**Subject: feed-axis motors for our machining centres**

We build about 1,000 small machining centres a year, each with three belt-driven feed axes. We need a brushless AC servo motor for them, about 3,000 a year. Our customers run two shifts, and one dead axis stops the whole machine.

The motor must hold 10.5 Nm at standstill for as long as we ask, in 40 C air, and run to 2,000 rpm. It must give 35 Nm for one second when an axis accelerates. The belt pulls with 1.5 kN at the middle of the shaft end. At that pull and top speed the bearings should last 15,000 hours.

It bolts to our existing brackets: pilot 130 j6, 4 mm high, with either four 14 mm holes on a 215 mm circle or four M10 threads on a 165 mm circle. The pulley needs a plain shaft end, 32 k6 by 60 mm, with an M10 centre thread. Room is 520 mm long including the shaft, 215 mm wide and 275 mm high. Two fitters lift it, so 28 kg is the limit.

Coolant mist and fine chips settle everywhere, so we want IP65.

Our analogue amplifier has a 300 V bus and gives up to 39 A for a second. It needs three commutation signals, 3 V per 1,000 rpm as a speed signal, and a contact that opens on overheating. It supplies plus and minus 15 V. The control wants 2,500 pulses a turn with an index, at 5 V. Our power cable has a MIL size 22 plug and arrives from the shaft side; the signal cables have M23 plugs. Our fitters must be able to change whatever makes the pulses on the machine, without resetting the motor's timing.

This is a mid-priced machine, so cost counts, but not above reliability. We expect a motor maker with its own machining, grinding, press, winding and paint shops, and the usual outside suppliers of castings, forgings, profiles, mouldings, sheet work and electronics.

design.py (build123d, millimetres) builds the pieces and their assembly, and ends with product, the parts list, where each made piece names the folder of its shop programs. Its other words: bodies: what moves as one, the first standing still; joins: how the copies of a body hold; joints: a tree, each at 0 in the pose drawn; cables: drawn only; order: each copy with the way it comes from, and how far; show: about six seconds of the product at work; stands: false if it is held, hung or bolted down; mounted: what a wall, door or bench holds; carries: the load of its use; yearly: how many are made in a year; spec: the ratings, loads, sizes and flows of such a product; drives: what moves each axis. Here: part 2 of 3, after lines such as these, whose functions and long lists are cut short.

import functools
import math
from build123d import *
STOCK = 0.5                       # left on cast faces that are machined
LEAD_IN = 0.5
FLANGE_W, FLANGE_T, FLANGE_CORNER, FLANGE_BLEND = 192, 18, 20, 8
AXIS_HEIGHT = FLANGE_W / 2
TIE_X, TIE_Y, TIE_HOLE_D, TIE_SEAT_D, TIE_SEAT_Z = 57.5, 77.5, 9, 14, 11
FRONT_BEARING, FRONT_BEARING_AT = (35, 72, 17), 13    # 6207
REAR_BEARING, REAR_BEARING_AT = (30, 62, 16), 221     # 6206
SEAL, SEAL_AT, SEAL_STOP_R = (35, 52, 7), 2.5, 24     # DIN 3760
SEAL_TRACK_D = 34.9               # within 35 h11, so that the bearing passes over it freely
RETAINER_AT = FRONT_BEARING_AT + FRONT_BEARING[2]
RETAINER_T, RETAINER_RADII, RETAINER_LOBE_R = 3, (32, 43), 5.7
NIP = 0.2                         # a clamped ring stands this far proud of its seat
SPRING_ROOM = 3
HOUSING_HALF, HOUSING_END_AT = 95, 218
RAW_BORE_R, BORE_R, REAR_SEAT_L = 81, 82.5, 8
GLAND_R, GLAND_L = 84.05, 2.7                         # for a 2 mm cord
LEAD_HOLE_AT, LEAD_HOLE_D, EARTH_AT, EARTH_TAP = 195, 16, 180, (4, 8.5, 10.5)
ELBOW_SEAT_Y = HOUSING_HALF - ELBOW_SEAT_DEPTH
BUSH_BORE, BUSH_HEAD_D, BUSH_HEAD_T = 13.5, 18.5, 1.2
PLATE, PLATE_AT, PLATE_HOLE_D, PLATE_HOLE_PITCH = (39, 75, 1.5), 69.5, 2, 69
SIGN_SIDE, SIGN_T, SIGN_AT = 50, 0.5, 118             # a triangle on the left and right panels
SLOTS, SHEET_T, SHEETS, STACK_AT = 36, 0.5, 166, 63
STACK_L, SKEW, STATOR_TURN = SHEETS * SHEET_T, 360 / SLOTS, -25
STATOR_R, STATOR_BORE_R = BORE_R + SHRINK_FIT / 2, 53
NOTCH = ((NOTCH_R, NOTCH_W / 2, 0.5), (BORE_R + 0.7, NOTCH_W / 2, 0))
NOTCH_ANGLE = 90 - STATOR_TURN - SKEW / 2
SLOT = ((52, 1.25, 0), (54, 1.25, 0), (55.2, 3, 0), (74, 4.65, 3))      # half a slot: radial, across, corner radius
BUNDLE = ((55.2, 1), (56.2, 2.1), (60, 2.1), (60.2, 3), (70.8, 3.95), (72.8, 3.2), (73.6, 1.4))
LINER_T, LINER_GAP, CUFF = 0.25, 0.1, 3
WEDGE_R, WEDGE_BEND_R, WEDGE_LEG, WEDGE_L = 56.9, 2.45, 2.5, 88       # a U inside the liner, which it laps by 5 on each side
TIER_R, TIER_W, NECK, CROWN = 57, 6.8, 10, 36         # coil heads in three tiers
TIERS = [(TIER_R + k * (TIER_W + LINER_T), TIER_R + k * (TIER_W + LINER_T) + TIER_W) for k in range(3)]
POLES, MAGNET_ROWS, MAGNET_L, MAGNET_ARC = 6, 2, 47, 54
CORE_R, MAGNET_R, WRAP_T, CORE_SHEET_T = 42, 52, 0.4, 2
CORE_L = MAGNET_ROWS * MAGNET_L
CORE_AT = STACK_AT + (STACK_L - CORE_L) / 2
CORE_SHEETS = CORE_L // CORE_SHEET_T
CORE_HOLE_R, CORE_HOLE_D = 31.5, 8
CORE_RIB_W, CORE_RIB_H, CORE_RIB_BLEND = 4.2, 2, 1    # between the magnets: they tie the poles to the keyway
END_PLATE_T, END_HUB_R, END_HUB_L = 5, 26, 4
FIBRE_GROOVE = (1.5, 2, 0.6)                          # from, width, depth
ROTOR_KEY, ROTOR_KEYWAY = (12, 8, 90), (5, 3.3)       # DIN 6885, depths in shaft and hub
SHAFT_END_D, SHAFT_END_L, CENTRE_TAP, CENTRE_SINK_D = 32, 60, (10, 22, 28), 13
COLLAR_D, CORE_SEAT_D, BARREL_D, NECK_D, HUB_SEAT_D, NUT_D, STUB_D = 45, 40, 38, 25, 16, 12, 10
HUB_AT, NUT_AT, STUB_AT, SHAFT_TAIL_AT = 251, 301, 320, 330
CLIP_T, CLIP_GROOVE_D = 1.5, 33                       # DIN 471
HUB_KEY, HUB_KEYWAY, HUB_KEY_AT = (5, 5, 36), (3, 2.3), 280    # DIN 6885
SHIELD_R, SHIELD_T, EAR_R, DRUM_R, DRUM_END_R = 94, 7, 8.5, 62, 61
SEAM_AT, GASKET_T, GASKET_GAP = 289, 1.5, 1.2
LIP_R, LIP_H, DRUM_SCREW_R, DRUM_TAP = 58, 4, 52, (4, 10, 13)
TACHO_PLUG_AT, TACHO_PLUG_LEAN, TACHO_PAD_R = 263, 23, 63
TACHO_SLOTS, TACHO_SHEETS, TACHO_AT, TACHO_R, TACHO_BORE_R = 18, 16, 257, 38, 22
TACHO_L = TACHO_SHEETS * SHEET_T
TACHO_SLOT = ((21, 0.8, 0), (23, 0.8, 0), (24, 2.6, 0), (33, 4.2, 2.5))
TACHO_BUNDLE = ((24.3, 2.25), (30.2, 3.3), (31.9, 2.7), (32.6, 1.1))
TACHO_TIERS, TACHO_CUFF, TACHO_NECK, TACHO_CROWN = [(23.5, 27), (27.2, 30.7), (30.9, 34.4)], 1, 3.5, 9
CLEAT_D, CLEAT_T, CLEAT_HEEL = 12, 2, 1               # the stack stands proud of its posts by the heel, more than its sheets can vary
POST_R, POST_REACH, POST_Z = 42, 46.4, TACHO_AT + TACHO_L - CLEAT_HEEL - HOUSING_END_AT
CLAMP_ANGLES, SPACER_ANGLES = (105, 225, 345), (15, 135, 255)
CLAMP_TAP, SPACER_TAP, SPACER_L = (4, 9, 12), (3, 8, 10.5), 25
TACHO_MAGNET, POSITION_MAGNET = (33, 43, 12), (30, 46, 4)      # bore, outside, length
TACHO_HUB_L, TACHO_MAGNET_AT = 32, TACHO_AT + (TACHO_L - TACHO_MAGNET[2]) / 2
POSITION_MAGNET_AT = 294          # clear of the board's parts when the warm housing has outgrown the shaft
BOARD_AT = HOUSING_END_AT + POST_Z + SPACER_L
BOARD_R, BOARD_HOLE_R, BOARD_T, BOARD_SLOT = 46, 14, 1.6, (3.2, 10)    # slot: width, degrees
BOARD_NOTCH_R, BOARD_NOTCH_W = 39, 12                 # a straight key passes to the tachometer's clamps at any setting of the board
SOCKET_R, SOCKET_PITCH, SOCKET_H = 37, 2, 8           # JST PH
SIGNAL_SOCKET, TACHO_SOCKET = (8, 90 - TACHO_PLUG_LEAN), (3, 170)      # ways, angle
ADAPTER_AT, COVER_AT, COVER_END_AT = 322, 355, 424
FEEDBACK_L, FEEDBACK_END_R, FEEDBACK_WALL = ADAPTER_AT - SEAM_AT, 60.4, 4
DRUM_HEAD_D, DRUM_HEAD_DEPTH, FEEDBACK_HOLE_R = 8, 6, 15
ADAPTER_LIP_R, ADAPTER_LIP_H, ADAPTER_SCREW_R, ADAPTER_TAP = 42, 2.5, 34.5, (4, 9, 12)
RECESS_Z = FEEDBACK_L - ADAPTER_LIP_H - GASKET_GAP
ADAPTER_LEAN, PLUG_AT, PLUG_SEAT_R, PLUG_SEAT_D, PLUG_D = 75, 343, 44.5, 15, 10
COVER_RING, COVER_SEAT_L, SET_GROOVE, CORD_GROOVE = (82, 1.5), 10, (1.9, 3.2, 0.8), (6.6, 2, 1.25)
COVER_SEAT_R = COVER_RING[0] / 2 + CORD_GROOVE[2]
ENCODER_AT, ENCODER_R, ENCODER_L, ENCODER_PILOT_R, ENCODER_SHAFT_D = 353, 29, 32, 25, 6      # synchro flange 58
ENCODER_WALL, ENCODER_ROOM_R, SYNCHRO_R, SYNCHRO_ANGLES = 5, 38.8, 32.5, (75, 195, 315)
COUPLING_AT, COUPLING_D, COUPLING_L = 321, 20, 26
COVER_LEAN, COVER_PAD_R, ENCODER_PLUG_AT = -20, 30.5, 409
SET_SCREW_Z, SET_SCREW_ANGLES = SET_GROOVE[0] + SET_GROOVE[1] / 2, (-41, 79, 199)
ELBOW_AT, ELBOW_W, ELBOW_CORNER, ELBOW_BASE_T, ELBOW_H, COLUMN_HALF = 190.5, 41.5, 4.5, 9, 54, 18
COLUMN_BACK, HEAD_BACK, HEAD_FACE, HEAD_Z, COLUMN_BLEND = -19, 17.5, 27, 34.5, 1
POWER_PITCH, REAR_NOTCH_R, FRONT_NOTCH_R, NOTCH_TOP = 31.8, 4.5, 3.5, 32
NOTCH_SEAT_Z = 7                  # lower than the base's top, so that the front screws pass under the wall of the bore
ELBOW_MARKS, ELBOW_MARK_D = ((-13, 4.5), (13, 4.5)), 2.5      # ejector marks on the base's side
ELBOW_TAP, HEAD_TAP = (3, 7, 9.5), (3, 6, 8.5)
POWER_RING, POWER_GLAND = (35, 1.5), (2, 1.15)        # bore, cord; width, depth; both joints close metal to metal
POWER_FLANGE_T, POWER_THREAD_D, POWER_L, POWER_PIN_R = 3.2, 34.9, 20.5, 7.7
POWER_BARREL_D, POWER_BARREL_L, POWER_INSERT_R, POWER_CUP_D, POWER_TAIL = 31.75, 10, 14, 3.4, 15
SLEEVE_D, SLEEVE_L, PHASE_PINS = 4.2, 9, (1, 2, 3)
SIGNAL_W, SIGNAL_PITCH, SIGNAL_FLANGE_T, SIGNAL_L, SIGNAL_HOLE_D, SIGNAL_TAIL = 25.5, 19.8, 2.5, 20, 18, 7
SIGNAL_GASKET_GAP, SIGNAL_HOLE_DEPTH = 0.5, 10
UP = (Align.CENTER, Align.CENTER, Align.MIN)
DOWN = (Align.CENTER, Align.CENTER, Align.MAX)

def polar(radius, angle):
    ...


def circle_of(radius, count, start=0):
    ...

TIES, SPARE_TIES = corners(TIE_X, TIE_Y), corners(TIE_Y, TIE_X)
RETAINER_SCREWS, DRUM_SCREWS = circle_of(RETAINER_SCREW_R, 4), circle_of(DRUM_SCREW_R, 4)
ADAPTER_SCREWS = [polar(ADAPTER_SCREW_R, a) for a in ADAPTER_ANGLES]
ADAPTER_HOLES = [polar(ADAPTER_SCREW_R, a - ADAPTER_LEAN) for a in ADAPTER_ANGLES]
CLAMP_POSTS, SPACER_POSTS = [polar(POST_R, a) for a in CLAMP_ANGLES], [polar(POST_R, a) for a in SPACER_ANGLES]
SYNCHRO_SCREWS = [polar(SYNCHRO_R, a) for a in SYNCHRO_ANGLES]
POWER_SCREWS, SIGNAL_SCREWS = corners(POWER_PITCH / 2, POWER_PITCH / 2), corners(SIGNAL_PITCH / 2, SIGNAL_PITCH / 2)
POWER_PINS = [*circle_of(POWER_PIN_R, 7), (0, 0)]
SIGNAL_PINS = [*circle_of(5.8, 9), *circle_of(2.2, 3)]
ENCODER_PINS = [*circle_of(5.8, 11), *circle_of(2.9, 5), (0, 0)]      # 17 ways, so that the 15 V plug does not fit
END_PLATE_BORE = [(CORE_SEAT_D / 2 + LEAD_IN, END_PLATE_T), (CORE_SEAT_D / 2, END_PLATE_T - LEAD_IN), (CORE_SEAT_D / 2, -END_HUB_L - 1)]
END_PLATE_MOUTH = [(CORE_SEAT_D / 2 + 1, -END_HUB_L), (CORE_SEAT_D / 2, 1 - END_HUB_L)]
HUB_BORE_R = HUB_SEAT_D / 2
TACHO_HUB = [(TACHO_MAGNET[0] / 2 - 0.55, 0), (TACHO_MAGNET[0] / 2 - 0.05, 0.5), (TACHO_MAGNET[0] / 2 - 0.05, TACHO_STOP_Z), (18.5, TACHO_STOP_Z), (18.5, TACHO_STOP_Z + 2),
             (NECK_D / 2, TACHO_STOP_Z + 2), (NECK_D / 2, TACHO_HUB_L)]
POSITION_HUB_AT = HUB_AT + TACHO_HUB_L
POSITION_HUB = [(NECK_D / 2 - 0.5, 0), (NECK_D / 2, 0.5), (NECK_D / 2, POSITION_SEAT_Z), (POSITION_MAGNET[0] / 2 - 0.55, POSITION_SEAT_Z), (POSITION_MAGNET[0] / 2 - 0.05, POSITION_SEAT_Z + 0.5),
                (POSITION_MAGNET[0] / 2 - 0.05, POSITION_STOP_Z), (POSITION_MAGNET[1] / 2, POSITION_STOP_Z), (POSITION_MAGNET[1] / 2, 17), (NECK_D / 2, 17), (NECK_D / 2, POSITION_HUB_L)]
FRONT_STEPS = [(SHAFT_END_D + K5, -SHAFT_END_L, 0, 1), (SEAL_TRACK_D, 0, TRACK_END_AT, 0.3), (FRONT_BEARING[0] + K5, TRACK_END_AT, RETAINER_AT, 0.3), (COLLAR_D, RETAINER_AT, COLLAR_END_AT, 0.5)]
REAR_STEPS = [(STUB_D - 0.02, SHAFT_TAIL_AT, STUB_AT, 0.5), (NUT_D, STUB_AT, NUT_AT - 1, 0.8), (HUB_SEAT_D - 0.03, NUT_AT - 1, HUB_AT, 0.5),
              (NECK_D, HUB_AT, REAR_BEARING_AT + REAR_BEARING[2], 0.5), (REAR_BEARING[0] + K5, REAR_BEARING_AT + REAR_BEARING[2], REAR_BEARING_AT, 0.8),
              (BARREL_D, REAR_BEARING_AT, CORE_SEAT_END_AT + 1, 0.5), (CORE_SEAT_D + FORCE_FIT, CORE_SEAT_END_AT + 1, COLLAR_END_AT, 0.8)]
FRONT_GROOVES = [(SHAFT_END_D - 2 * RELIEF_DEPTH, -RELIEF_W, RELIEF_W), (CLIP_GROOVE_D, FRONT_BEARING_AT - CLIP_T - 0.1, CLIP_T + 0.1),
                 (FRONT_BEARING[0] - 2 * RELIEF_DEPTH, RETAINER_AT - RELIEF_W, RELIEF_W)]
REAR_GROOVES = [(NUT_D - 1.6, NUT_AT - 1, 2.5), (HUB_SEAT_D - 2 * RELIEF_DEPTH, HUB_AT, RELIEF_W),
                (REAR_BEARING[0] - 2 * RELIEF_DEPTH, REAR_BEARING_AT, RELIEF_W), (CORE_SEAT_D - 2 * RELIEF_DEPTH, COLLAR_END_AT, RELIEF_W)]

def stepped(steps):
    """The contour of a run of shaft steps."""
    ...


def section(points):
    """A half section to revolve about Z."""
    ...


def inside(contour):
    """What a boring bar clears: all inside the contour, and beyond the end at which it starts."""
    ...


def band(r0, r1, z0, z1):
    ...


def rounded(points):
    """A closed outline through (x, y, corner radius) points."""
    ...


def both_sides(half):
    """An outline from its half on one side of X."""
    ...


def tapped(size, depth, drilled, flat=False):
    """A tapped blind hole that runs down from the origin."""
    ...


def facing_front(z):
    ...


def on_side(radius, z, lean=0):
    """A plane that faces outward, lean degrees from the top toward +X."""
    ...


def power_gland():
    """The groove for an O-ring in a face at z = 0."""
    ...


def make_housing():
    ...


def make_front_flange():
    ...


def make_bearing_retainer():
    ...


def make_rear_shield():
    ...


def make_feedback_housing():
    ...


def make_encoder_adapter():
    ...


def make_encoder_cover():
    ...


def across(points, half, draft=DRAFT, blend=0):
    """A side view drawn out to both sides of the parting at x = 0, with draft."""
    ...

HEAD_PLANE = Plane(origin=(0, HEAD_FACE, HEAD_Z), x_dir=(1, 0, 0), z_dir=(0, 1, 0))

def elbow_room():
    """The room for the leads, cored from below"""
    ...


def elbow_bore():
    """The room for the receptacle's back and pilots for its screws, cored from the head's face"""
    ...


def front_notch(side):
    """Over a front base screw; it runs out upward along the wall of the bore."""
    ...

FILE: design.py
@functools.cache
def cast_power_elbow():
    half, screw, face = ELBOW_W / 2, POWER_PITCH / 2, HEAD_FACE + STOCK
    with BuildPart() as base:
        with BuildSketch(Plane.XY.offset(-STOCK)):
            RectangleRounded(ELBOW_W, ELBOW_W, ELBOW_CORNER)
        extrude(amount=ELBOW_BASE_T + 2)
        add(across([(-25, -3, 0), (25, -3, 0), (25, ELBOW_BASE_T + 0.15, 0), (-25, ELBOW_BASE_T + 0.15, 0)], half + 1, 0.6), mode=Mode.INTERSECT)
        add(across([(-half - 0.01, -3, 0), (half + 0.01, -3, 0), (half + 0.01, 12, 0), (-half - 0.01, 12, 0)], half + 1), mode=Mode.INTERSECT)
        for side in (1, -1):
            with BuildSketch(Plane.YZ.offset(side * (screw - FRONT_NOTCH_R))):
                with Locations((screw - FRONT_NOTCH_R, NOTCH_SEAT_Z + 0.02)):
                    Rectangle(12, 6, align=(Align.MIN, Align.MIN))
            extrude(amount=side * 10, taper=-0.6, mode=Mode.SUBTRACT)
        with Locations(Plane.YZ.offset(half)), Locations(*ELBOW_MARKS):
            Cylinder(ELBOW_MARK_D / 2, 0.3, align=DOWN, mode=Mode.SUBTRACT)
    with BuildPart() as head:
        with BuildSketch(Plane.XZ.offset(-face)):
            with Locations((0, HEAD_Z)):
                RectangleRounded(ELBOW_W, ELBOW_W, ELBOW_CORNER)
        extrude(amount=face - HEAD_BACK + 1)
        add(across([(HEAD_BACK, HEAD_Z - half + 0.01, 0), (face + 3, HEAD_Z - half + 0.01, 0), (face + 3, HEAD_Z + half - 0.01, 0), (HEAD_BACK, HEAD_Z + half - 0.01, 0)], half + 1), mode=Mode.INTERSECT)
    with BuildPart() as elbow:
        add(across([(COLUMN_BACK, 4, 0), (HEAD_BACK + 1.5, 4, 0), (HEAD_BACK + 1.5, ELBOW_H, 0), (COLUMN_BACK, ELBOW_H, 2)], COLUMN_HALF, blend=COLUMN_BLEND))
        add(head.part)
        # notches for the base screws, open to the sides
        for side in (1, -1):
            with BuildSketch(Plane.XY.offset(2)):
                add(rounded([(side * (screw - REAR_NOTCH_R), -25, 0), (side * (screw - REAR_NOTCH_R), REAR_NOTCH_R - screw, 4), (side * 25, REAR_NOTCH_R - screw + 0.6, 0), (side * 25, -25, 0)]))
            extrude(amount=ELBOW_H, mode=Mode.SUBTRACT)
            add(front_notch(side), mode=Mode.SUBTRACT)
        add(base.part)
        add([elbow_room(), elbow_bore()], mode=Mode.SUBTRACT)
    return elbow.part


def make_power_elbow():
    with BuildPart() as elbow:
        add(cast_power_elbow())
        Box(60, 60, 2, align=DOWN, mode=Mode.SUBTRACT)
        with Locations(*POWER_SCREWS):
            Cylinder(3.4 / 2, ELBOW_BASE_T + 1, align=UP, mode=Mode.SUBTRACT)
        with Locations(HEAD_PLANE):
            Box(60, 60, 2, align=UP, mode=Mode.SUBTRACT)
            with Locations(*POWER_SCREWS):
                add(tapped(*HEAD_TAP), mode=Mode.SUBTRACT)
        revolve(HEAD_PLANE * power_gland(), Axis(HEAD_PLANE.origin, HEAD_PLANE.z_dir), mode=Mode.SUBTRACT)
    return elbow.part


def make_rating_plate():
    with BuildPart() as plate:
        with BuildSketch():
            RectangleRounded(*PLATE[:2], 2)
            with GridLocations(0, PLATE_HOLE_PITCH, 1, 2):
                Circle(PLATE_HOLE_D / 2, mode=Mode.SUBTRACT)
        extrude(amount=PLATE[2])
    return plate.part


def make_housing_gasket():
    with BuildPart() as gasket:
        revolve(band(LIP_R, DRUM_END_R, 0, GASKET_T), Axis.Z)
    return gasket.part


ADAPTER_GASKET_RADII = (29, ADAPTER_LIP_R - 0.4)


def make_adapter_gasket():
    with BuildPart() as gasket:
        revolve(band(*ADAPTER_GASKET_RADII, 0, GASKET_T), Axis.Z)
        with Locations(*ADAPTER_SCREWS):
            Hole(4.5 / 2)
    return gasket.part


# ---------------------------------------------------------------- stator and tachometer

def slotted_sheet(radius, bore, slot, count, notch=None):
    with BuildPart() as sheet:
        with BuildSketch():
            Circle(radius)
            Circle(bore, mode=Mode.SUBTRACT)
            with PolarLocations(0, count):
                add(rounded(both_sides(slot)), mode=Mode.SUBTRACT)
            if notch:
                add(Rot(0, 0, NOTCH_ANGLE) * rounded(both_sides(notch)), mode=Mode.SUBTRACT)
        extrude(amount=SHEET_T)
    return sheet.part


def make_stator_lamination():
    return slotted_sheet(STATOR_R, STATOR_BORE_R, SLOT, SLOTS, NOTCH)


def make_tacho_lamination():
    return slotted_sheet(TACHO_R, TACHO_BORE_R, TACHO_SLOT, TACHO_SLOTS)


def skewed(z):
    """The plane across the stack at z, turned as the slots are there."""
    return Location((0, 0, z), (0, 0, SKEW * z / STACK_L))


def liner_section(slot):
    """Paper that lines a slot from one tooth tip round to the other."""
    with BuildSketch() as wall:
        add(rounded(both_sides(slot[1:])))
        offset(amount=-LINER_GAP)
        add(offset(wall.sketch, -LINER_T, mode=Mode.PRIVATE), mode=Mode.SUBTRACT)
        Rectangle(2 * slot[2][0], 2 * (slot[1][1] + LINER_GAP), mode=Mode.SUBTRACT)
    return wall.face()


def make_slot_liner():
    wall = liner_section(SLOT)
    with BuildPart() as liner:
        loft([skewed(z) * wall for z in (-CUFF, STACK_L / 2, STACK_L + CUFF)])
    return liner.part


def make_tacho_slot_liner():
    with BuildPart() as liner:
        extrude(Pos(0, 0, -TACHO_CUFF) * liner_section(TACHO_SLOT), TACHO_L + 2 * TACHO_CUFF, dir=(0, 0, 1))
    return liner.part


def make_slot_wedge():
    """It lies along Y, with its legs toward +Z."""
    with BuildPart() as wedge:
        with BuildSketch(Plane.XZ):
            for radius, mode in ((WEDGE_BEND_R + LINER_T, Mode.ADD), (WEDGE_BEND_R, Mode.SUBTRACT)):
                with Locations((0, WEDGE_LEG)):
                    SlotCenterToCenter(2 * WEDGE_LEG, 2 * radius, rotation=90, mode=mode)
            with Locations((0, WEDGE_LEG)):
                Rectangle(10, 10, align=(Align.CENTER, Align.MIN), mode=Mode.SUBTRACT)
        extrude(amount=WEDGE_L / 2, both=True)
    return wedge.part


def coil_head(tier, span, neck, crown):
    """The arch of a coil group that stands on z = 0, from angle 0 to span."""
    (r0, r1), shoulder = tier, (crown - neck) / 2
    with BuildPart() as head:
        with BuildSketch(Plane.XZ):
            add(rounded([(r0, neck, 0.2), (r1, neck, 0.2), (r1, crown, (r1 - r0) / 3), (r0, crown, (r1 - r0) / 3)]))
        revolve(axis=Axis.Z, revolution_arc=span)
        for angle, way in ((0, 1), (span, -1)):
            with BuildSketch(Plane.YZ.rotated((0, 0, angle))):
                with Locations((way * (shoulder - 1) / 2, crown - (shoulder - 1) / 2)):
                    Rectangle(shoulder + 1, shoulder + 1)
                with Locations((way * shoulder, crown - shoulder)):
                    Circle(shoulder + 0.1, mode=Mode.SUBTRACT)
            extrude(amount=r1 + 1, mode=Mode.SUBTRACT)
    return head.part


def phase_winding(bundle, slots, pitch, length, skew, cuff, tier, neck, crown):
    """Three coil groups in series. Each fills the slots listed, and arches over the stack's ends in the phase's own tier."""
    # the wires are drawn as solid bundles, with a neck where they really fan out between slot and tier
    r0, r1 = tier
    leg = 0.4 * math.radians(pitch) * min(r0, bundle[0][0])
    flank = [(r0 + 1 + (r1 - r0 - 2.2) * k / (len(bundle) - 3), leg) for k in range(len(bundle) - 2)]
    leg_end = ((r0 + 0.3, leg - 0.8), *flank, (r1 - 0.5, leg - 0.8))
    spare = math.degrees((leg + 0.4) / r0)
    span = (slots[-1] - slots[0]) * pitch + 2 * spare
    turn = [skew * z / length for z in (-cuff, length + cuff)]
    levels = [(leg_end, -neck - 1, turn[0]), (leg_end, -neck + 0.1, turn[0]),
              *((bundle, z, skew * z / length) for z in (-cuff, length / 4, length / 2, 3 * length / 4, length + cuff)),
              (leg_end, length + neck - 0.1, turn[1]), (leg_end, length + neck + 1, turn[1])]
    bar = Solid.make_loft([Location((0, 0, z), (0, 0, a)) * Wire.make_polygon([(*p, 0) for p in both_sides(half)]) for half, z, a in levels], ruled=True)
    head, start = coil_head(tier, span, neck, crown), slots[0] * pitch - spare
    with BuildPart() as group:
        add([Rot(0, 0, slot * pitch) * bar for slot in slots])
        add(Rot(0, 0, start + turn[0]) * head.mirror(Plane.XY))
        add(Location((0, 0, length), (0, 0, start + turn[1])) * head)
    with BuildPart() as winding:
        with PolarLocations(0, 3):
            add(group.part)
        for k in (1, 2):
            with BuildSketch(Plane.XZ.rotated((0, 0, start + turn[1] + span - 2 + 120 * k))):
                with Locations(((r0 + r1) / 2, length + neck + (r1 - r0) / 4 + 0.3)):
                    Circle((r1 - r0) / 6)
            revolve(axis=Axis.Z, revolution_arc=124 - span)
    return winding.part


def make_phase_winding(tier):
    """34 turns of two 1.06 mm wires in each coil: 1.07 Nm/A and 224 V at 2,000 rpm with the magnets at 20 C, 0.90 Nm/A at 100 C."""
    return phase_winding(BUNDLE, (0, 1, 6, 7), 360 / SLOTS, STACK_L, SKEW, CUFF, TIERS[tier], NECK, CROWN)


def make_tacho_winding(tier):
    return phase_winding(TACHO_BUNDLE, (0, 3), 360 / TACHO_SLOTS, TACHO_L, 0, TACHO_CUFF, TACHO_TIERS[tier], TACHO_NECK, TACHO_CROWN)


SEPARATOR_ARC = 358


def separator(tier):
    with BuildPart() as strip:
        revolve(band(TIERS[tier][1], TIERS[tier + 1][0], 0, CROWN - NECK), Axis.Z, revolution_arc=SEPARATOR_ARC)
    return strip.part


def make_inner_separator():
    return separator(0)


def make_outer_separator():
    return separator(1)


def make_lacing():
    """Tape stitched round a coil head at every second tooth; it stands on z = 0."""
    r0, r1, tape = TIERS[0][0], TIERS[2][1], 0.4
    with BuildPart() as stitch:
        with BuildSketch(Plane.XZ):
            add(rounded([(r0 - tape, -tape, 0.6), (r1 + tape, -tape, 0.6), (r1 + tape, CROWN - NECK + tape, 2.4), (r0 - tape, CROWN - NECK + tape, 2.4)]))
            add(rounded([(r0, 0, 0.2), (r1, 0, 0.2), (r1, CROWN - NECK, 2), (r0, CROWN - NECK, 2)]), mode=Mode.SUBTRACT)
        extrude(amount=0.7, both=True)
    with BuildPart() as lacing:
        revolve(band(r1 + 0.05, r1 + tape - 0.05, 6, 7.4), Axis.Z)
        with PolarLocations(0, SLOTS // 2):
            add(stitch.part)
    return lacing.part


def make_capsule(length):
    """A sleeved thermal switch or splice that stands within a tier, between two coil groups."""
    with BuildPart() as capsule:
        Cylinder(TIER_W / 2 - 0.03, length, align=UP)
        fillet(capsule.edges().filter_by(GeomType.CIRCLE), 1)
    return capsule.part


# ---------------------------------------------------------------- rotor

def make_shaft():
    with BuildPart() as shaft:
        revolve(section([(0, -SHAFT_END_L), *stepped(FRONT_STEPS), *stepped(REAR_STEPS)[::-1], (0, SHAFT_TAIL_AT)]), Axis.Z)
        for root, start, width in FRONT_GROOVES + REAR_GROOVES:
            revolve(band(root / 2, root / 2 + 1.5, start, start + width), Axis.Z, mode=Mode.SUBTRACT)
        with Locations(facing_front(-SHAFT_END_L)):
            add(tapped(*CENTRE_TAP), mode=Mode.SUBTRACT)
            Cone(0, CENTRE_SINK_D / 2, CENTRE_SINK_D / 2 / math.tan(math.radians(30)), align=DOWN, mode=Mode.SUBTRACT)
        for (width, _, length), depth, diameter, middle in ((ROTOR_KEY, ROTOR_KEYWAY[0], CORE_SEAT_D, CORE_AT + CORE_L / 2), (HUB_KEY, HUB_KEYWAY[0], HUB_SEAT_D, HUB_KEY_AT)):
            with BuildSketch(on_side(diameter / 2 - depth, middle)):
                SlotOverall(length, width, rotation=90)
            extrude(amount=depth + 1, mode=Mode.SUBTRACT)
    return shaft.part


CORE_BORE_R = CORE_SEAT_D / 2 + 0.06
CORE_HOLES = circle_of(CORE_HOLE_R, POLES)
CORE_KEYWAY = [(x, y, r) for x, y, r in ((-ROTOR_KEY[0] / 2 - 0.03, 16, 0), (ROTOR_KEY[0] / 2 + 0.03, 16, 0),
                                          (ROTOR_KEY[0] / 2 + 0.03, CORE_SEAT_D / 2 + ROTOR_KEYWAY[1], 0.4), (-ROTOR_KEY[0] / 2 - 0.03, CORE_SEAT_D / 2 + ROTOR_KEYWAY[1], 0.4))]


def make_rotor_lamination():
    with BuildPart() as sheet:
        with BuildSketch():
            Circle(CORE_R)
            with PolarLocations(CORE_R, POLES, 180 / POLES):
                RectangleRounded(2 * CORE_RIB_H, CORE_RIB_W, CORE_RIB_BLEND)
            Circle(CORE_BORE_R, mode=Mode.SUBTRACT)
            add(rounded(CORE_KEYWAY), mode=Mode.SUBTRACT)
            with Locations(*CORE_HOLES):
                Circle(CORE_HOLE_D / 2, mode=Mode.SUBTRACT)
        extrude(amount=CORE_SHEET_T)
    return sheet.part


def make_magnet():
    with BuildPart() as magnet:
        revolve(Rot(0, 0, -MAGNET_ARC / 2) * band(CORE_R + 0.05, MAGNET_R, 0.05, MAGNET_L - 0.05), Axis.Z, revolution_arc=MAGNET_ARC)
    return magnet.part


@functools.cache
def cast_end_plate():
    """Its face at z = END_PLATE_T lies on the core."""
    face, bore = END_PLATE_T + STOCK, CORE_SEAT_D / 2 - STOCK
    with BuildPart() as plate:
        revolve(section([(bore, -END_HUB_L - STOCK), (END_HUB_R - 0.2, -END_HUB_L - STOCK), (END_HUB_R, -1), (END_HUB_R + 1, 0), (MAGNET_R + STOCK + 0.2, 0), (MAGNET_R + STOCK, face),
                         (bore, face), (bore - 0.3, 0)]), Axis.Z)
    return plate.part


def make_rotor_end_plate():
    start, width, depth = FIBRE_GROOVE
    with BuildPart() as plate:
        add(cast_end_plate())
        for face in (band(MAGNET_R, 60, -1, 9), band(0, 60, END_PLATE_T, 9), band(0, 30, -9, -END_HUB_L), inside(END_PLATE_BORE), inside(END_PLATE_MOUTH),
                     band(MAGNET_R - depth, 60, start, start + width)):
            revolve(face, Axis.Z, mode=Mode.SUBTRACT)
    return plate.part


def make_rotor_wrap():
    (start, width, depth), length = FIBRE_GROOVE, CORE_L + 2 * END_PLATE_T
    with BuildPart() as wrap:
        revolve(band(MAGNET_R, MAGNET_R + WRAP_T, 0, length), Axis.Z)
        for z in (start, length - start - width):
            revolve(band(MAGNET_R - depth + 0.05, MAGNET_R + 0.1, z + 0.05, z + width - 0.05), Axis.Z)
    return wrap.part


def keyed_hub(contour):
    length = contour[-1][1]
    with BuildPart() as hub:
        revolve(section([(HUB_BORE_R + LEAD_IN, 0), *contour, (HUB_BORE_R, length), (HUB_BORE_R, LEAD_IN)]), Axis.Z)
        Box(HUB_BORE_R + HUB_KEYWAY[1], HUB_KEY[0], length, align=(Align.MIN, Align.CENTER, Align.MIN), mode=Mode.SUBTRACT)
    return hub.part


def make_tacho_hub():
    return keyed_hub(TACHO_HUB)


def make_position_hub():
    return keyed_hub(POSITION_HUB)


def make_sensor_board():
    width, arc = BOARD_SLOT
    with BuildPart() as board:
        with BuildSketch():
            Circle(BOARD_R)
            Circle(BOARD_HOLE_R, mode=Mode.SUBTRACT)
            with PolarLocations(BOARD_NOTCH_R, len(CLAMP_ANGLES), CLAMP_ANGLES[0]):
                RectangleRounded(BOARD_NOTCH_W, BOARD_NOTCH_W, 2, align=(Align.MIN, Align.CENTER), mode=Mode.SUBTRACT)
            for angle in SPACER_ANGLES:
                SlotArc(Edge.make_circle(POST_R, start_angle=angle - arc / 2, end_angle=angle + arc / 2), width, mode=Mode.SUBTRACT)
        extrude(amount=BOARD_T)
    return board.part


# ---------------------------------------------------------------- bought parts

def make_ring(bore, diameter, length):
    with BuildPart() as ring:
        revolve(band(bore / 2, diameter / 2, 0, length), Axis.Z)
    return ring.part


def make_hot_sign():
    with BuildPart() as sign:
        extrude(rounded([(*p, 3) for p in circle_of(SIGN_SIDE / math.sqrt(3), 3, 90)]), SIGN_T)
    return sign.part


def make_o_ring(bore, cord):
    with BuildPart() as ring:
        Torus((bore + cord) / 2, cord / 2)
    return ring.part


def ball_track(bore, diameter, width):
    """Radius of the balls' circle, radius of a ball, and their z."""
    return (bore + diameter) / 4, (diameter - bore) * 0.15, width / 2


def make_inner_ring(bore, diameter, width):
    # the nine balls are drawn in one piece with this ring, without their cage
    track, ball, middle = ball_track(bore, diameter, width)
    r0, r1 = bore / 2, track - 0.8 * ball
    with BuildPart() as ring:
        revolve(section([(r0 + 1, 0), (r1, 0), (r1, width), (r0 + 1, width), (r0, width - 1), (r0, 1)]), Axis.Z)
        with Locations((0, 0, middle)), PolarLocations(track, 9, 10):
            Sphere(ball)
    return ring.part


def make_outer_ring(bore, diameter, width):
    """With its two shields."""
    track, ball, middle = ball_track(bore, diameter, width)
    r0, r1, r2 = track - 0.8 * ball + 0.3, track + 0.65 * ball, diameter / 2
    with BuildPart() as ring:
        revolve(section([(r0, 0.6), (r1, 0.6), (r1, 0), (r2 - 1, 0), (r2, 1), (r2, width - 1), (r2 - 1, width), (r1, width), (r1, width - 0.6), (r0, width - 0.6),
                         (r0, width - 1.2), (r1, width - 1.2), (r1, 1.2), (r0, 1.2)]), Axis.Z)
        with Locations((0, 0, middle)):
            Torus(track, ball + 0.02, mode=Mode.SUBTRACT)
    return ring.part


def make_shaft_seal():
    """With a dust lip in front, and a store of grease between the lips."""
    r0, r1, width = SEAL_TRACK_D / 2, SEAL[1] / 2, SEAL[2]
    with BuildPart() as seal:
        revolve(section([(r0, 0.7), (r0, 0.3), (r0 + 2, 0.3), (r0 + 2.5, 1), (r0 + 4, 1), (r0 + 4.5, 0), (r1 - 3, 0), (r1 - 2.7, 0.6), (r1 - 1.8, 0.6), (r1 - 1.5, 0), (r1, 0), (r1, width),
                         (r1 - 2.5, width), (r1 - 2.5, 2.5), (r0 + 2.5, 2.5), (r0 + 3, width - 1), (r0 + 1, width - 1), (r0, width - 2), (r0, width - 2.5), (r0 + 0.9, 2)]), Axis.Z)
    return seal.part


def make_circlip():
    root = CLIP_GROOVE_D / 2
    with BuildPart() as clip:
        with BuildSketch():
            with Locations((0, -0.9)):
                Circle(root + 3)
            with Locations((3.8, root + 2.6), (-3.8, root + 2.6)):
                Circle(2.8)
                Circle(1.25, mode=Mode.SUBTRACT)
            Circle(root, mode=Mode.SUBTRACT)
            Rectangle(2.4, 30, align=(Align.CENTER, Align.MIN), mode=Mode.SUBTRACT)
        extrude(amount=CLIP_T)
    return clip.part


def make_wave_spring():
    # four waves, 4.6 high when free; drawn as fitted, 0.15 into the bearing and into the shield
    rise, strip = (SPRING_ROOM + 0.3 - 0.6) / 2, band(27, 30.4, -0.3, 0.3).outer_wire()
    wave = Solid.make_loft([Location((0, 0, SPRING_ROOM / 2 + rise * math.sin(math.radians(4 * a))), (0, 0, a)) * strip for a in (7.5 * k for k in range(13))])
    with BuildPart() as spring:
        with PolarLocations(0, 4):
            add(wave)
    return spring.part


def make_key(width, height, length):
    with BuildPart() as key:
        with BuildSketch():
            SlotOverall(length, width, rotation=90)
        extrude(amount=height)
        chamfer(key.edges().group_by(Axis.Z)[-1], 0.3)
    return key.part


CAP_HEADS = {2.5: (4.5, 2), 3: (5.5, 2.5), 4: (7, 3), 8: (13, 6)}       # ISO 4762: head, key


def shank(size, length):
    tip = min(0.12 * size, 0.6)
    return [(0, -length), (size / 2 - tip, -length), (size / 2, tip - length), (size / 2, 0)]


def socket(key, top):
    return Pos(0, 0, top) * Face(Wire.make_polygon([(*p, 0) for p in circle_of(key / math.sqrt(3), 6)]))


@functools.cache
def make_cap_screw(size, length):
    head, key = CAP_HEADS[size]
    with BuildPart() as screw:
        revolve(section([*shank(size, length), (head / 2, 0), (head / 2, 0.9 * size), (head / 2 - 0.09 * size, size), (0, size)]), Axis.Z)
        extrude(socket(key, size), -0.55 * size, mode=Mode.SUBTRACT)
    return screw.part


def make_button_screw():
    with BuildPart() as screw:
        revolve(section([*shank(5, 12), (4.75, 0), (4.75, 0.4), (4.3, 1.1), (1.9, 2.75), (0, 2.75)]), Axis.Z)
        extrude(socket(3, 2.75), -1.6, mode=Mode.SUBTRACT)
    return screw.part


def make_set_screw():
    with BuildPart() as screw:
        revolve(section([*shank(3, 5), (0, 0)]), Axis.Z)
        extrude(socket(1.5, 0), -2, mode=Mode.SUBTRACT)
    return screw.part


def make_tacho_cleat():
    """Its toe lies on the stack and its heel, toward +X, on the post; it rocks to suit the stack's length."""
    with BuildPart() as cleat:
        revolve(band(4.5 / 2, CLEAT_D / 2, -CLEAT_HEEL, CLEAT_T), Axis.Z)
        with Locations((2.5, 0)):
            Box(CLEAT_D, CLEAT_D + 1, CLEAT_HEEL, align=(Align.MAX, Align.CENTER, Align.MAX), mode=Mode.SUBTRACT)
    return cleat.part


def make_lead_bush():
    r0, r1, end = BUSH_BORE / 2, LEAD_HOLE_D / 2, RAW_BORE_R - HOUSING_HALF - 1
    with BuildPart() as bush:
        revolve(section([(r0 + 0.6, end), (r1 - 0.3, end), (r1, end + 0.6), (r1, 0), (BUSH_HEAD_D / 2, 0), (BUSH_HEAD_D / 2, BUSH_HEAD_T),
                         (r0 + 0.6, BUSH_HEAD_T), (r0, BUSH_HEAD_T - 0.6), (r0, end + 0.6)]), Axis.Z)
    return bush.part


def make_hub_nut():
    with BuildPart() as nut:
        extrude(socket(18, 0), 14.4)
        revolve(section([(NUT_D / 2, 0), (9, 0), (10.4, 1.1), (10.4, 9.7), (9, 10.8), (8.45, 10.8), (7.2, 14.4), (NUT_D / 2, 14.4)]), Axis.Z, mode=Mode.INTERSECT)
    return nut.part


def make_spacer():
    with BuildPart() as spacer:
        extrude(socket(5.5, 0), SPACER_L)
        revolve(section([*shank(3, 6), (0, 0)]), Axis.Z)
        with Locations((0, 0, SPACER_L)):
            Hole(3 / 2, 8)
    return spacer.part


def make_plug():
    with BuildPart() as plug:
        revolve(section([*shank(PLUG_D, 6), (7, 0), (7, 2.2), (6.2, 3), (0, 3)]), Axis.Z)
        with Locations((0, 0, 3)):
            Box(1.6, 16, 1.5, align=DOWN, rotation=(0, 0, 60), mode=Mode.SUBTRACT)
    return plug.part


def make_encoder_body():
    with BuildPart() as body:
        revolve(section([(ENCODER_SHAFT_D / 2 + 0.02, -3), (ENCODER_PILOT_R - 0.5, -3), (ENCODER_PILOT_R - 0.02, -2.5), (ENCODER_PILOT_R - 0.02, 0), (ENCODER_R, 0), (ENCODER_R, 3), (ENCODER_R - 3, 3),
                         (ENCODER_R - 3, 6), (ENCODER_R, 6), (ENCODER_R, ENCODER_L - 2), (ENCODER_R - 2, ENCODER_L), (0, ENCODER_L), (0, 20), (8, 20), (8, 12), (ENCODER_SHAFT_D / 2 + 0.02, 12)]), Axis.Z)
        with Locations((0, 0, ENCODER_L)):
            Box(18, 5, 4, align=UP)
    return body.part


def make_encoder_shaft():
    r = ENCODER_SHAFT_D / 2
    with BuildPart() as spindle:
        revolve(section([(0, -13), (r - 0.4, -13), (r, -12.6), (r, 12.05), (7.9, 12.05), (7.9, 19.95), (0, 19.95)]), Axis.Z)
    return spindle.part


def make_coupling():
    r, hub = COUPLING_D / 2, 8
    bellows = [p for k in range(5) for p in ((r - 2.5, hub + 2 * k + 0.2), (r - 0.5, hub + 2 * k + 0.6), (r - 0.5, hub + 2 * k + 1.4), (r - 2.5, hub + 2 * k + 1.8))]
    with BuildPart() as coupling:
        revolve(section([(STUB_D / 2, 0), (r, 0), (r, hub), (r - 2.5, hub), *bellows, (r - 2.5, COUPLING_L - hub), (r, COUPLING_L - hub), (r, COUPLING_L), (ENCODER_SHAFT_D / 2, COUPLING_L),
                         (ENCODER_SHAFT_D / 2, COUPLING_L - hub), (7, COUPLING_L - hub), (7, hub), (STUB_D / 2, hub)]), Axis.Z)
        with Locations(on_side(r, hub / 2), on_side(r, COUPLING_L - hub / 2)), Locations((7, 0)):
            Cylinder(2, 6, align=DOWN, mode=Mode.SUBTRACT)
    return coupling.part


def make_synchro_clamp():
    """Its foot is shorter than the encoder's rim is thick, so that its lip takes the screw's force."""
    with BuildPart() as clamp:
        revolve(band(1.6, 4.5, NIP, 5), Axis.Z)
        with Locations((-SYNCHRO_R, 0)):
            Cylinder(ENCODER_R + 0.2, 3, align=UP, mode=Mode.SUBTRACT)
    return clamp.part


def square_flange(width, corner, screws, screw_hole, bore):
    with BuildSketch() as plan:
        RectangleRounded(width, width, corner)
        Circle(bore / 2, mode=Mode.SUBTRACT)
        with Locations(*screws):
            Circle(screw_hole / 2, mode=Mode.SUBTRACT)
    return plan.sketch


def make_power_shell():
    r, bore = POWER_THREAD_D / 2, POWER_INSERT_R
    with BuildPart() as shell:
        extrude(square_flange(ELBOW_W - 0.2, ELBOW_CORNER, POWER_SCREWS, 3.2, 2 * bore + 1), POWER_FLANGE_T)
        revolve(section([(bore, -POWER_BARREL_L), (POWER_BARREL_D / 2 - LEAD_IN, -POWER_BARREL_L), (POWER_BARREL_D / 2, LEAD_IN - POWER_BARREL_L), (POWER_BARREL_D / 2, 1), (r + 1.2, 1), (r + 1.2, 5),
                         (r - 0.7, 5), (r - 0.7, 6.5), (r, 7), (r, POWER_L - 1), (r - 1, POWER_L), (15.3, POWER_L), (15.3, POWER_FLANGE_T), (bore, POWER_FLANGE_T)]), Axis.Z)
        with Locations((0, 15, POWER_FLANGE_T)):
            Box(1.6, 2, POWER_L - POWER_FLANGE_T - 1, align=UP)
    return shell.part


def make_power_insert():
    with BuildPart() as insert:
        Cylinder(POWER_INSERT_R, POWER_BARREL_L + POWER_FLANGE_T, align=UP)
        with Locations(*POWER_PINS):
            Hole(POWER_CUP_D / 2)
    return insert.part


def make_power_contact():
    r = POWER_CUP_D / 2
    with BuildPart() as contact:
        revolve(section([(0, -POWER_TAIL), (r, -POWER_TAIL), (r, POWER_FLANGE_T), (1.2, POWER_FLANGE_T), (1.2, 13), (0.6, 14), (0, 14)]), Axis.Z)
    return contact.part

def make_signal_gasket():
    with BuildPart() as gasket:
        extrude(square_flange(SIGNAL_W, 2.5, SIGNAL_SCREWS, 2.8, SIGNAL_HOLE_D), SIGNAL_GASKET_GAP + 0.1)
    return gasket.part


def make_signal_shell():
    with BuildPart() as shell:
        extrude(square_flange(SIGNAL_W, 2.5, SIGNAL_SCREWS, 2.7, 16), SIGNAL_FLANGE_T)
        revolve(section([(7.5, -4), (8.8, -4), (8.8, 1), (10.8, 1), (10.8, 11), (11.5, 11.7), (11.5, SIGNAL_L - 0.7), (10.8, SIGNAL_L), (10, SIGNAL_L), (10, 9), (7.5, 9)]), Axis.Z)
        with Locations((0, 9.8, 9)):
            Box(1.5, 1.4, SIGNAL_L - 10, align=UP)
    return shell.part


def make_signal_insert(pins):
    with BuildPart() as insert:
        with Locations((0, 0, -4)):
            Cylinder(7.5, 14, align=UP)
        with Locations((0, 0, -SIGNAL_TAIL)), Locations(*pins):
            Cylinder(0.8, 4, align=UP)
            Cylinder(0.5, SIGNAL_TAIL + SIGNAL_L - 3, align=UP)
    return insert.part


def make_board_socket(ways):
    # a shrouded header and the keyed plug in it, drawn as one piece
    with BuildPart() as header:
        Box((ways + 1) * SOCKET_PITCH, 4.5, 6, align=UP)
        Box(ways * SOCKET_PITCH + 1, 3.6, SOCKET_H, align=UP)
    return header.part


LUG_REACH, LUG_T, LUG_BARREL, LUG_TURN = 10.5, 0.8, 11, -145


def make_earth_lug():
    with BuildPart() as lug:
        with BuildSketch():
            Circle(4)
            Rectangle(LUG_REACH, 4, align=(Align.MIN, Align.CENTER))
            Circle(2.15, mode=Mode.SUBTRACT)
        extrude(amount=LUG_T)
        with Locations((LUG_REACH, 0)):
            Cylinder(2.2, LUG_BARREL, align=UP)
    return lug.part


# ---------------------------------------------------------------- places

MOTOR = Location(Plane(origin=(0, 0, AXIS_HEIGHT), x_dir=(-1, 0, 0), z_dir=(0, 1, 0)))
FRONT, REAR, ABOVE = [0, -1, 0], [0, 1, 0], [0, 0, 1]


def at(station, turn=0, xy=(0, 0)):
    """On the axis or beside it, with Z to the rear."""
    return MOTOR * Rot(0, 0, turn) * Pos(*xy, station)


def forward(station, turn=0, xy=(0, 0)):
    """The same, with Z to the front."""
    return at(station, turn, xy) * Rot(180, 0, 0)


def outward(radius, station, lean=0):
    return MOTOR * Location(on_side(radius, station, lean))


def point(place, x=0, y=0, z=0):
    return [round(v, 2) for v in (place * Pos(x, y, z)).position]


def way(place, x=0, y=0, z=1):
    return [round(v, 4) for v in ((place * Pos(x, y, z)).position - place.position).normalized()]


STACK_END_AT = STACK_AT + STACK_L
FRONT_TURN, REAR_TURN = STATOR_TURN - SKEW * CUFF / STACK_L, STATOR_TURN + SKEW * (1 + CUFF / STACK_L)
PHASES = {"U": (0, 0), "V": (2, 40), "W": (1, 80)}    # tier, angle
WEDGE_LEAN = math.degrees(math.atan(math.radians(SKEW) * WEDGE_R / STACK_L))
SWITCH_ANGLE, SPLICE_ANGLE, CAPSULE_L = 40, 160, 14
MIDDLE_TIER_R = sum(TIERS[1]) / 2
SWITCH = at(STACK_END_AT + CROWN - CAPSULE_L, SWITCH_ANGLE, (MIDDLE_TIER_R, 0))
SPLICE = at(STACK_END_AT + CROWN - CAPSULE_L, SPLICE_ANGLE, (MIDDLE_TIER_R, 0))
ELBOW = outward(ELBOW_SEAT_Y, ELBOW_AT)
POWER = ELBOW * Location(HEAD_PLANE)
EARTH = outward(ELBOW_SEAT_Y, EARTH_AT) * Rot(0, 0, LUG_TURN)
TACHO_PLUG = outward(TACHO_PAD_R + SIGNAL_GASKET_GAP, TACHO_PLUG_AT, TACHO_PLUG_LEAN)
ENCODER_PLUG = outward(COVER_PAD_R + SIGNAL_GASKET_GAP, ENCODER_PLUG_AT, COVER_LEAN)
SOCKETS = [at(BOARD_AT + BOARD_T, angle - 90, (0, SOCKET_R)) for _, angle in (SIGNAL_SOCKET, TACHO_SOCKET)]
SET_SCREWS = [outward(COVER_SEAT_R - SET_GROOVE[2] + 5, COVER_AT + SET_SCREW_Z, 90 - a + COVER_LEAN) for a in SET_SCREW_ANGLES]
PLUG = outward(PLUG_SEAT_R, PLUG_AT, ADAPTER_LEAN)
SIGNS = [outward(HOUSING_HALF, SIGN_AT, lean) * Rot(0, 0, lean) for lean in (90, -90)]
SQUEEZE = (GASKET_T - GASKET_GAP) / 2

if __name__ == "__main__":
    stator_lamination, liner, wedge = make_stator_lamination(), make_slot_liner(), make_slot_wedge()
    inner_separator, outer_separator, lacing = make_inner_separator(), make_outer_separator(), make_lacing()
    rotor_lamination, magnet, end_plate, tacho_lamination = make_rotor_lamination(), make_magnet(), make_rotor_end_plate(), make_tacho_lamination()
    shield_ring, button_screw, set_screw, spacer, synchro_clamp = make_o_ring(2 * BORE_R, 2), make_button_screw(), make_set_screw(), make_spacer(), make_synchro_clamp()
    tacho_liner, cleat, power_ring, contact = make_tacho_slot_liner(), make_tacho_cleat(), make_o_ring(*POWER_RING), make_power_contact()
    board_washer, sealing_washer, sleeve = make_ring(3.2, 7, 0.5), make_ring(4.1, 7, 1), make_ring(POWER_CUP_D, SLEEVE_D, SLEEVE_L)
    signal_gasket, hot_sign = make_signal_gasket(), make_hot_sign()
    assembly = Compound(children=[
        at(FLANGE_T) * make_housing(),  # Housing-1
        at(0) * make_front_flange(),  # Front flange-1
        at(HOUSING_END_AT) * make_rear_shield(),  # Rear shield-1
        at(SEAM_AT) * make_feedback_housing(),  # Feedback housing-1
        at(ADAPTER_AT, -ADAPTER_LEAN) * make_encoder_adapter(),  # Encoder adapter-1
        at(COVER_AT, -COVER_LEAN) * make_encoder_cover(),  # Encoder cover-1
        ELBOW * make_power_elbow(),  # Power elbow-1
        outward(HOUSING_HALF, PLATE_AT) * make_rating_plate(),  # Rating plate-1
        *[place * hot_sign for place in SIGNS],  # Hot-surface sign
        *[forward(TIE_SEAT_Z, 0, p) * make_cap_screw(8, 25) for p in TIES],  # Flange screw
        *[at(HOUSING_END_AT + SHIELD_T, 0, p) * make_cap_screw(8, 25) for p in TIES],  # Shield screw
        *[at(s) * shield_ring for s in (FLANGE_T + GLAND_L / 2, HOUSING_END_AT - GLAND_L / 2)],  # Shield O-ring

        *[at(STACK_AT + k * SHEET_T, STATOR_TURN + SKEW * (k + 0.5) / SHEETS) * stator_lamination for k in range(SHEETS)],  # Stator lamination
        *[at(STACK_AT, STATOR_TURN + 360 * k / SLOTS) * liner for k in range(SLOTS)],  # Slot liner
        *[outward(WEDGE_R, STACK_AT + STACK_L / 2, 90 - STATOR_TURN - SKEW / 2 - 360 * k / SLOTS) * Rot(0, 0, -WEDGE_LEAN) * wedge for k in range(SLOTS)],  # Slot wedge
        at(STACK_AT, STATOR_TURN + PHASES["U"][1]) * make_phase_winding(PHASES["U"][0]),  # Winding U-1
        at(STACK_AT, STATOR_TURN + PHASES["V"][1]) * make_phase_winding(PHASES["V"][0]),  # Winding V-1
        at(STACK_AT, STATOR_TURN + PHASES["W"][1]) * make_phase_winding(PHASES["W"][0]),  # Winding W-1
        *[at(s) * inner_separator for s in (STACK_AT - CROWN, STACK_END_AT + NECK)],  # Inner separator
        *[at(s) * outer_separator for s in (STACK_AT - CROWN, STACK_END_AT + NECK)],  # Outer separator
        *[place * lacing for place in (forward(STACK_AT - NECK, FRONT_TURN + 180 / SLOTS), at(STACK_END_AT + NECK, REAR_TURN + 180 / SLOTS))],  # Lacing
        SWITCH * make_capsule(CAPSULE_L),  # Thermal switch-1
        SPLICE * make_capsule(CAPSULE_L),  # Star splice-1

        at(0) * make_shaft(),  # Shaft-1
        outward(CORE_SEAT_D / 2 - ROTOR_KEYWAY[0], CORE_AT + CORE_L / 2) * make_key(*ROTOR_KEY),  # Rotor key-1
        *[at(CORE_AT + k * CORE_SHEET_T) * rotor_lamination for k in range(CORE_SHEETS)],  # Rotor lamination
        *[at(CORE_AT + row * MAGNET_L, 360 * k / POLES) * magnet for row in range(MAGNET_ROWS) for k in range(POLES)],  # Magnet
        *[place * end_plate for place in (at(CORE_AT - END_PLATE_T), forward(CORE_AT + CORE_L + END_PLATE_T))],  # Rotor end plate
        at(CORE_AT - END_PLATE_T) * make_rotor_wrap(),  # Rotor wrap-1
        at(FRONT_BEARING_AT) * make_inner_ring(*FRONT_BEARING),  # Front bearing inner ring-1
        at(FRONT_BEARING_AT) * make_outer_ring(*FRONT_BEARING),  # Front bearing outer ring-1
        at(REAR_BEARING_AT) * make_inner_ring(*REAR_BEARING),  # Rear bearing inner ring-1
        at(REAR_BEARING_AT) * make_outer_ring(*REAR_BEARING),  # Rear bearing outer ring-1
        at(RETAINER_AT) * make_bearing_retainer(),  # Bearing retainer-1
        *[at(RETAINER_AT + RETAINER_T, 0, p) * button_screw for p in RETAINER_SCREWS],  # Retainer screw
        at(FRONT_BEARING_AT - CLIP_T) * make_circlip(),  # Circlip-1
        at(SEAL_AT) * make_shaft_seal(),  # Shaft seal-1
        at(REAR_BEARING_AT + REAR_BEARING[2]) * make_wave_spring(),  # Wave spring-1

        outward(HUB_BORE_R - HUB_KEYWAY[0], HUB_KEY_AT) * make_key(*HUB_KEY),  # Hub key-1
        at(HUB_AT, 90) * make_tacho_hub(),  # Tacho hub-1
        at(TACHO_MAGNET_AT) * make_ring(*TACHO_MAGNET),  # Tacho magnet-1
        at(POSITION_HUB_AT, 90) * make_position_hub(),  # Position hub-1
        at(POSITION_MAGNET_AT) * make_ring(*POSITION_MAGNET),  # Position magnet-1
        at(NUT_AT) * make_ring(13, 24, 2.5),  # Hub washer-1
        at(NUT_AT + 2.5) * make_hub_nut(),  # Hub nut-1
        *[at(TACHO_AT + k * SHEET_T) * tacho_lamination for k in range(TACHO_SHEETS)],  # Tacho lamination
        *[at(TACHO_AT, 360 * k / TACHO_SLOTS) * tacho_liner for k in range(TACHO_SLOTS)],  # Tacho slot liner
        at(TACHO_AT, 0) * make_tacho_winding(0),  # Tacho winding A-1
        at(TACHO_AT, 40) * make_tacho_winding(1),  # Tacho winding B-1
        at(TACHO_AT, 80) * make_tacho_winding(2),  # Tacho winding C-1
        *[at(TACHO_AT + TACHO_L, a, (POST_R, 0)) * cleat for a in CLAMP_ANGLES],  # Tacho clamp washer
        *[at(TACHO_AT + TACHO_L + CLEAT_T, 0, p) * make_cap_screw(4, 10) for p in CLAMP_POSTS],  # Tacho clamp screw
        *[at(BOARD_AT - SPACER_L, 0, p) * spacer for p in SPACER_POSTS],  # Board spacer
        at(BOARD_AT) * make_sensor_board(),  # Sensor board-1
        *[at(BOARD_AT + BOARD_T, 0, p) * board_washer for p in SPACER_POSTS],  # Board washer
        *[at(BOARD_AT + BOARD_T + 0.5, 0, p) * make_cap_screw(3, 8) for p in SPACER_POSTS],  # Board screw
        SOCKETS[0] * make_board_socket(SIGNAL_SOCKET[0]),  # Signal socket-1
        SOCKETS[1] * make_board_socket(TACHO_SOCKET[0]),  # Tacho socket-1

        at(SEAM_AT - GASKET_T + SQUEEZE) * make_housing_gasket(),  # Housing gasket-1
        *[at(ADAPTER_AT - DRUM_HEAD_DEPTH, 0, p) * sealing_washer for p in DRUM_SCREWS],  # Sealing washer
        *[at(ADAPTER_AT - DRUM_HEAD_DEPTH + 1, 0, p) * make_cap_screw(4, 40) for p in DRUM_SCREWS],  # Feedback housing screw
        at(SEAM_AT + RECESS_Z - SQUEEZE, -ADAPTER_LEAN) * make_adapter_gasket(),  # Adapter gasket-1
        *[forward(SEAM_AT + RECESS_Z - FEEDBACK_WALL, 0, p) * make_cap_screw(4, 12) for p in ADAPTER_HOLES],  # Adapter screw
        at(COUPLING_AT, -ADAPTER_LEAN) * make_coupling(),  # Coupling-1
        at(ENCODER_AT, -COVER_LEAN) * make_encoder_body(),  # Encoder body-1
        at(ENCODER_AT) * make_encoder_shaft(),  # Encoder shaft-1
        *[at(ENCODER_AT, a - ADAPTER_LEAN, (SYNCHRO_R, 0)) * synchro_clamp for a in SYNCHRO_ANGLES],  # Synchro clamp
        *[at(ENCODER_AT + 5, -ADAPTER_LEAN, p) * make_cap_screw(3, 10) for p in SYNCHRO_SCREWS],  # Synchro screw
        PLUG * make_plug(),  # Access plug-1
        at(COVER_AT + CORD_GROOVE[0] + CORD_GROOVE[1] / 2) * make_o_ring(*COVER_RING),  # Cover O-ring-1
        *[place * set_screw for place in SET_SCREWS],  # Cover set screw

        *[place * Pos(0, 0, -POWER_GLAND[1] / 2) * power_ring for place in (ELBOW, POWER)],  # Power O-ring
        *[ELBOW * Pos(*p, NOTCH_SEAT_Z) * make_cap_screw(3, 12) for p in POWER_SCREWS[:2]],  # Elbow screw
        *[ELBOW * Pos(*p, ELBOW_BASE_T) * make_cap_screw(3, 14) for p in POWER_SCREWS[2:]],  # Elbow rear screw
        POWER * make_power_shell(),  # Power receptacle shell-1
        POWER * Pos(0, 0, -POWER_BARREL_L) * make_power_insert(),  # Power receptacle insert-1
        *[POWER * Pos(*p) * contact for p in POWER_PINS],  # Power contact
        *[POWER * Pos(*POWER_PINS[pin], -POWER_BARREL_L - SLEEVE_L) * sleeve for pin in PHASE_PINS],  # Shrink sleeve
        *[POWER * Pos(*p, POWER_FLANGE_T) * make_cap_screw(3, 8) for p in POWER_SCREWS],  # Power receptacle screw
        outward(ELBOW_SEAT_Y, LEAD_HOLE_AT) * make_lead_bush(),  # Lead bush-1
        EARTH * make_earth_lug(),  # Earth lug-1
        EARTH * Pos(0, 0, LUG_T) * make_ring(4.3, 8, 0.5),  # Earth lock washer-1
        EARTH * Pos(0, 0, LUG_T + 0.5) * make_cap_screw(4, 8),  # Earth screw-1
        *[place * Pos(0, 0, -SIGNAL_GASKET_GAP - 0.05) * signal_gasket for place in (TACHO_PLUG, ENCODER_PLUG)],  # Signal gasket
        TACHO_PLUG * make_signal_shell(),  # Signal receptacle shell-1
        TACHO_PLUG * make_signal_insert(SIGNAL_PINS),  # Signal receptacle insert-1
        ENCODER_PLUG * make_signal_shell(),  # Encoder receptacle shell-1
        ENCODER_PLUG * make_signal_insert(ENCODER_PINS),  # Encoder receptacle insert-1
        *[place * Pos(*p, SIGNAL_FLANGE_T) * make_cap_screw(2.5, 6) for place in (TACHO_PLUG, ENCODER_PLUG) for p in SIGNAL_SCREWS],  # Signal receptacle screw
    ])


# ---------------------------------------------------------------- wiring

def lead(d, finish, *points):
    """A wire through (place, point, direction) entries."""
    return {"d": d, "finish": finish, "through": [["stator", point(place, *p), way(place, *v)] for place, p, v in points]}


def on_crown(radius, angle, station, heading=1):
    return MOTOR, (*polar(radius, angle), station), (0, 0, heading)


def to_contact(x, station, pin):
    """Up through the housing's lead hole and the elbow, into a solder cup."""
    cup = [(POWER, (*POWER_PINS[pin], -z), (0, 0, 1)) for z in (POWER_BARREL_L + SLEEVE_L, POWER_TAIL)]
    return [(MOTOR, (x, RAW_BORE_R + 4, station), (0, 1, 0)), (MOTOR, (x, HOUSING_HALF + 12, station), (0, 1, 0)), *cup]


def to_socket(socket, ways, k):
    """Round the board's rim and down into a plug."""
    x, rim = (k - (ways - 1) / 2) * SOCKET_PITCH, BOARD_R + 4.5 - SOCKET_R
    return [(socket, (x, rim, -6), (0, 0, 1)), (socket, (x, rim, SOCKET_H + 1), (0, 0, 1)), (socket, (x, rim / 2, SOCKET_H + 1 + rim / 2), (0, -1, 0)), (socket, (x, 0, SOCKET_H), (0, 0, -1))]


def service_loop(x):
    """From the encoder's plug round the cover's room: slack enough to draw the cover off and reach that plug."""
    back = at(ENCODER_AT + ENCODER_L, -COVER_LEAN)
    return [(back, (x, 0, 4), (0, 0, 1)), (back, (x, -10, 10), (0, -1, 0)), (back, (x, -21, 20), (0, 0, 1)), (back, (x, -10, 31), (0, 1, 0))]


CROWN_AT, TACHO_CROWN_AT = STACK_END_AT + CROWN, TACHO_AT + TACHO_L + TACHO_CROWN
TERMINAL, TAIL = REAR_TURN + 63, REAR_TURN + 127      # where a phase's wire starts and ends
COLOURS = ("red", "blue", "black", "white", "yellow", "green", "brown", "grey")
# Slack lets the power receptacle be drawn out of the elbow to be soldered: phase and switch leads hang in bows behind the coil head,
# and the earth lead, which has the most, curls round behind them in the elbow
PHASE_BOWS, SWITCH_BOW = ((22, 44, 199), (17, 57, 207), (-22, 51, 204)), (20, 54, 189)
EARTH_CURL = (((-10, -2, 26), (0, -4, 3)), ((0, -12, HEAD_Z - 2), (4, 0, 1)), ((10, -2, HEAD_Z), (0, 1, 0)))
wiring = []
for (tier, angle), x, behind, bow, pin, colour in zip(PHASES.values(), (4.5, 0, -4.5), (0, 4.5, 0), PHASE_BOWS, PHASE_PINS, ("brown", "black", "grey")):
    radius = sum(TIERS[tier]) / 2
    start = on_crown(radius, TERMINAL + angle - (28 if tier == 2 else 0), CROWN_AT)
    wiring.append(lead(3.2, f"{colour} plastic", start, (MOTOR, bow, (-bow[0], 0, 0)), *to_contact(x, LEAD_HOLE_AT + behind, pin)))
    wiring.append(lead(1.8, "copper", on_crown(radius, TAIL + angle + (20 if tier == 2 else 0), CROWN_AT), (SPLICE, (1.8 * (tier - 1), 0, CAPSULE_L), (0, 0, -1))))
for x, pin in ((1, 6), (-1, 5)):
    sweep = (MOTOR, (SWITCH_BOW[0], SWITCH_BOW[1] + 1.5 * x, SWITCH_BOW[2]), (-1, 0, 0))
    wiring.append(lead(1.5, "white plastic", (SWITCH, (1.5 * x, 0, CAPSULE_L), (0, 0, 1)), sweep, *to_contact(1.2 * x, LEAD_HOLE_AT - 4.5, pin)))
wiring.append(lead(3.2, "green plastic", (EARTH, (LUG_REACH, 0, LUG_BARREL), (0, 0, 1)), *((ELBOW, *step) for step in EARTH_CURL), (POWER, (*POWER_PINS[0], -POWER_TAIL), (0, 0, 1))))
for k, (pin, encoder_pin, colour) in enumerate(zip(sorted(SIGNAL_PINS[:8]), sorted(ENCODER_PINS[:8]), COLOURS)):
    wiring.append(lead(1, f"{colour} plastic", (TACHO_PLUG, (*pin, -SIGNAL_TAIL), (0, 0, -1)), *to_socket(SOCKETS[0], SIGNAL_SOCKET[0], k)))
    wiring.append(lead(1, f"{colour} plastic", *service_loop((k - 3.5) * SOCKET_PITCH), (ENCODER_PLUG, (*encoder_pin, -SIGNAL_TAIL), (0, 0, 1))))
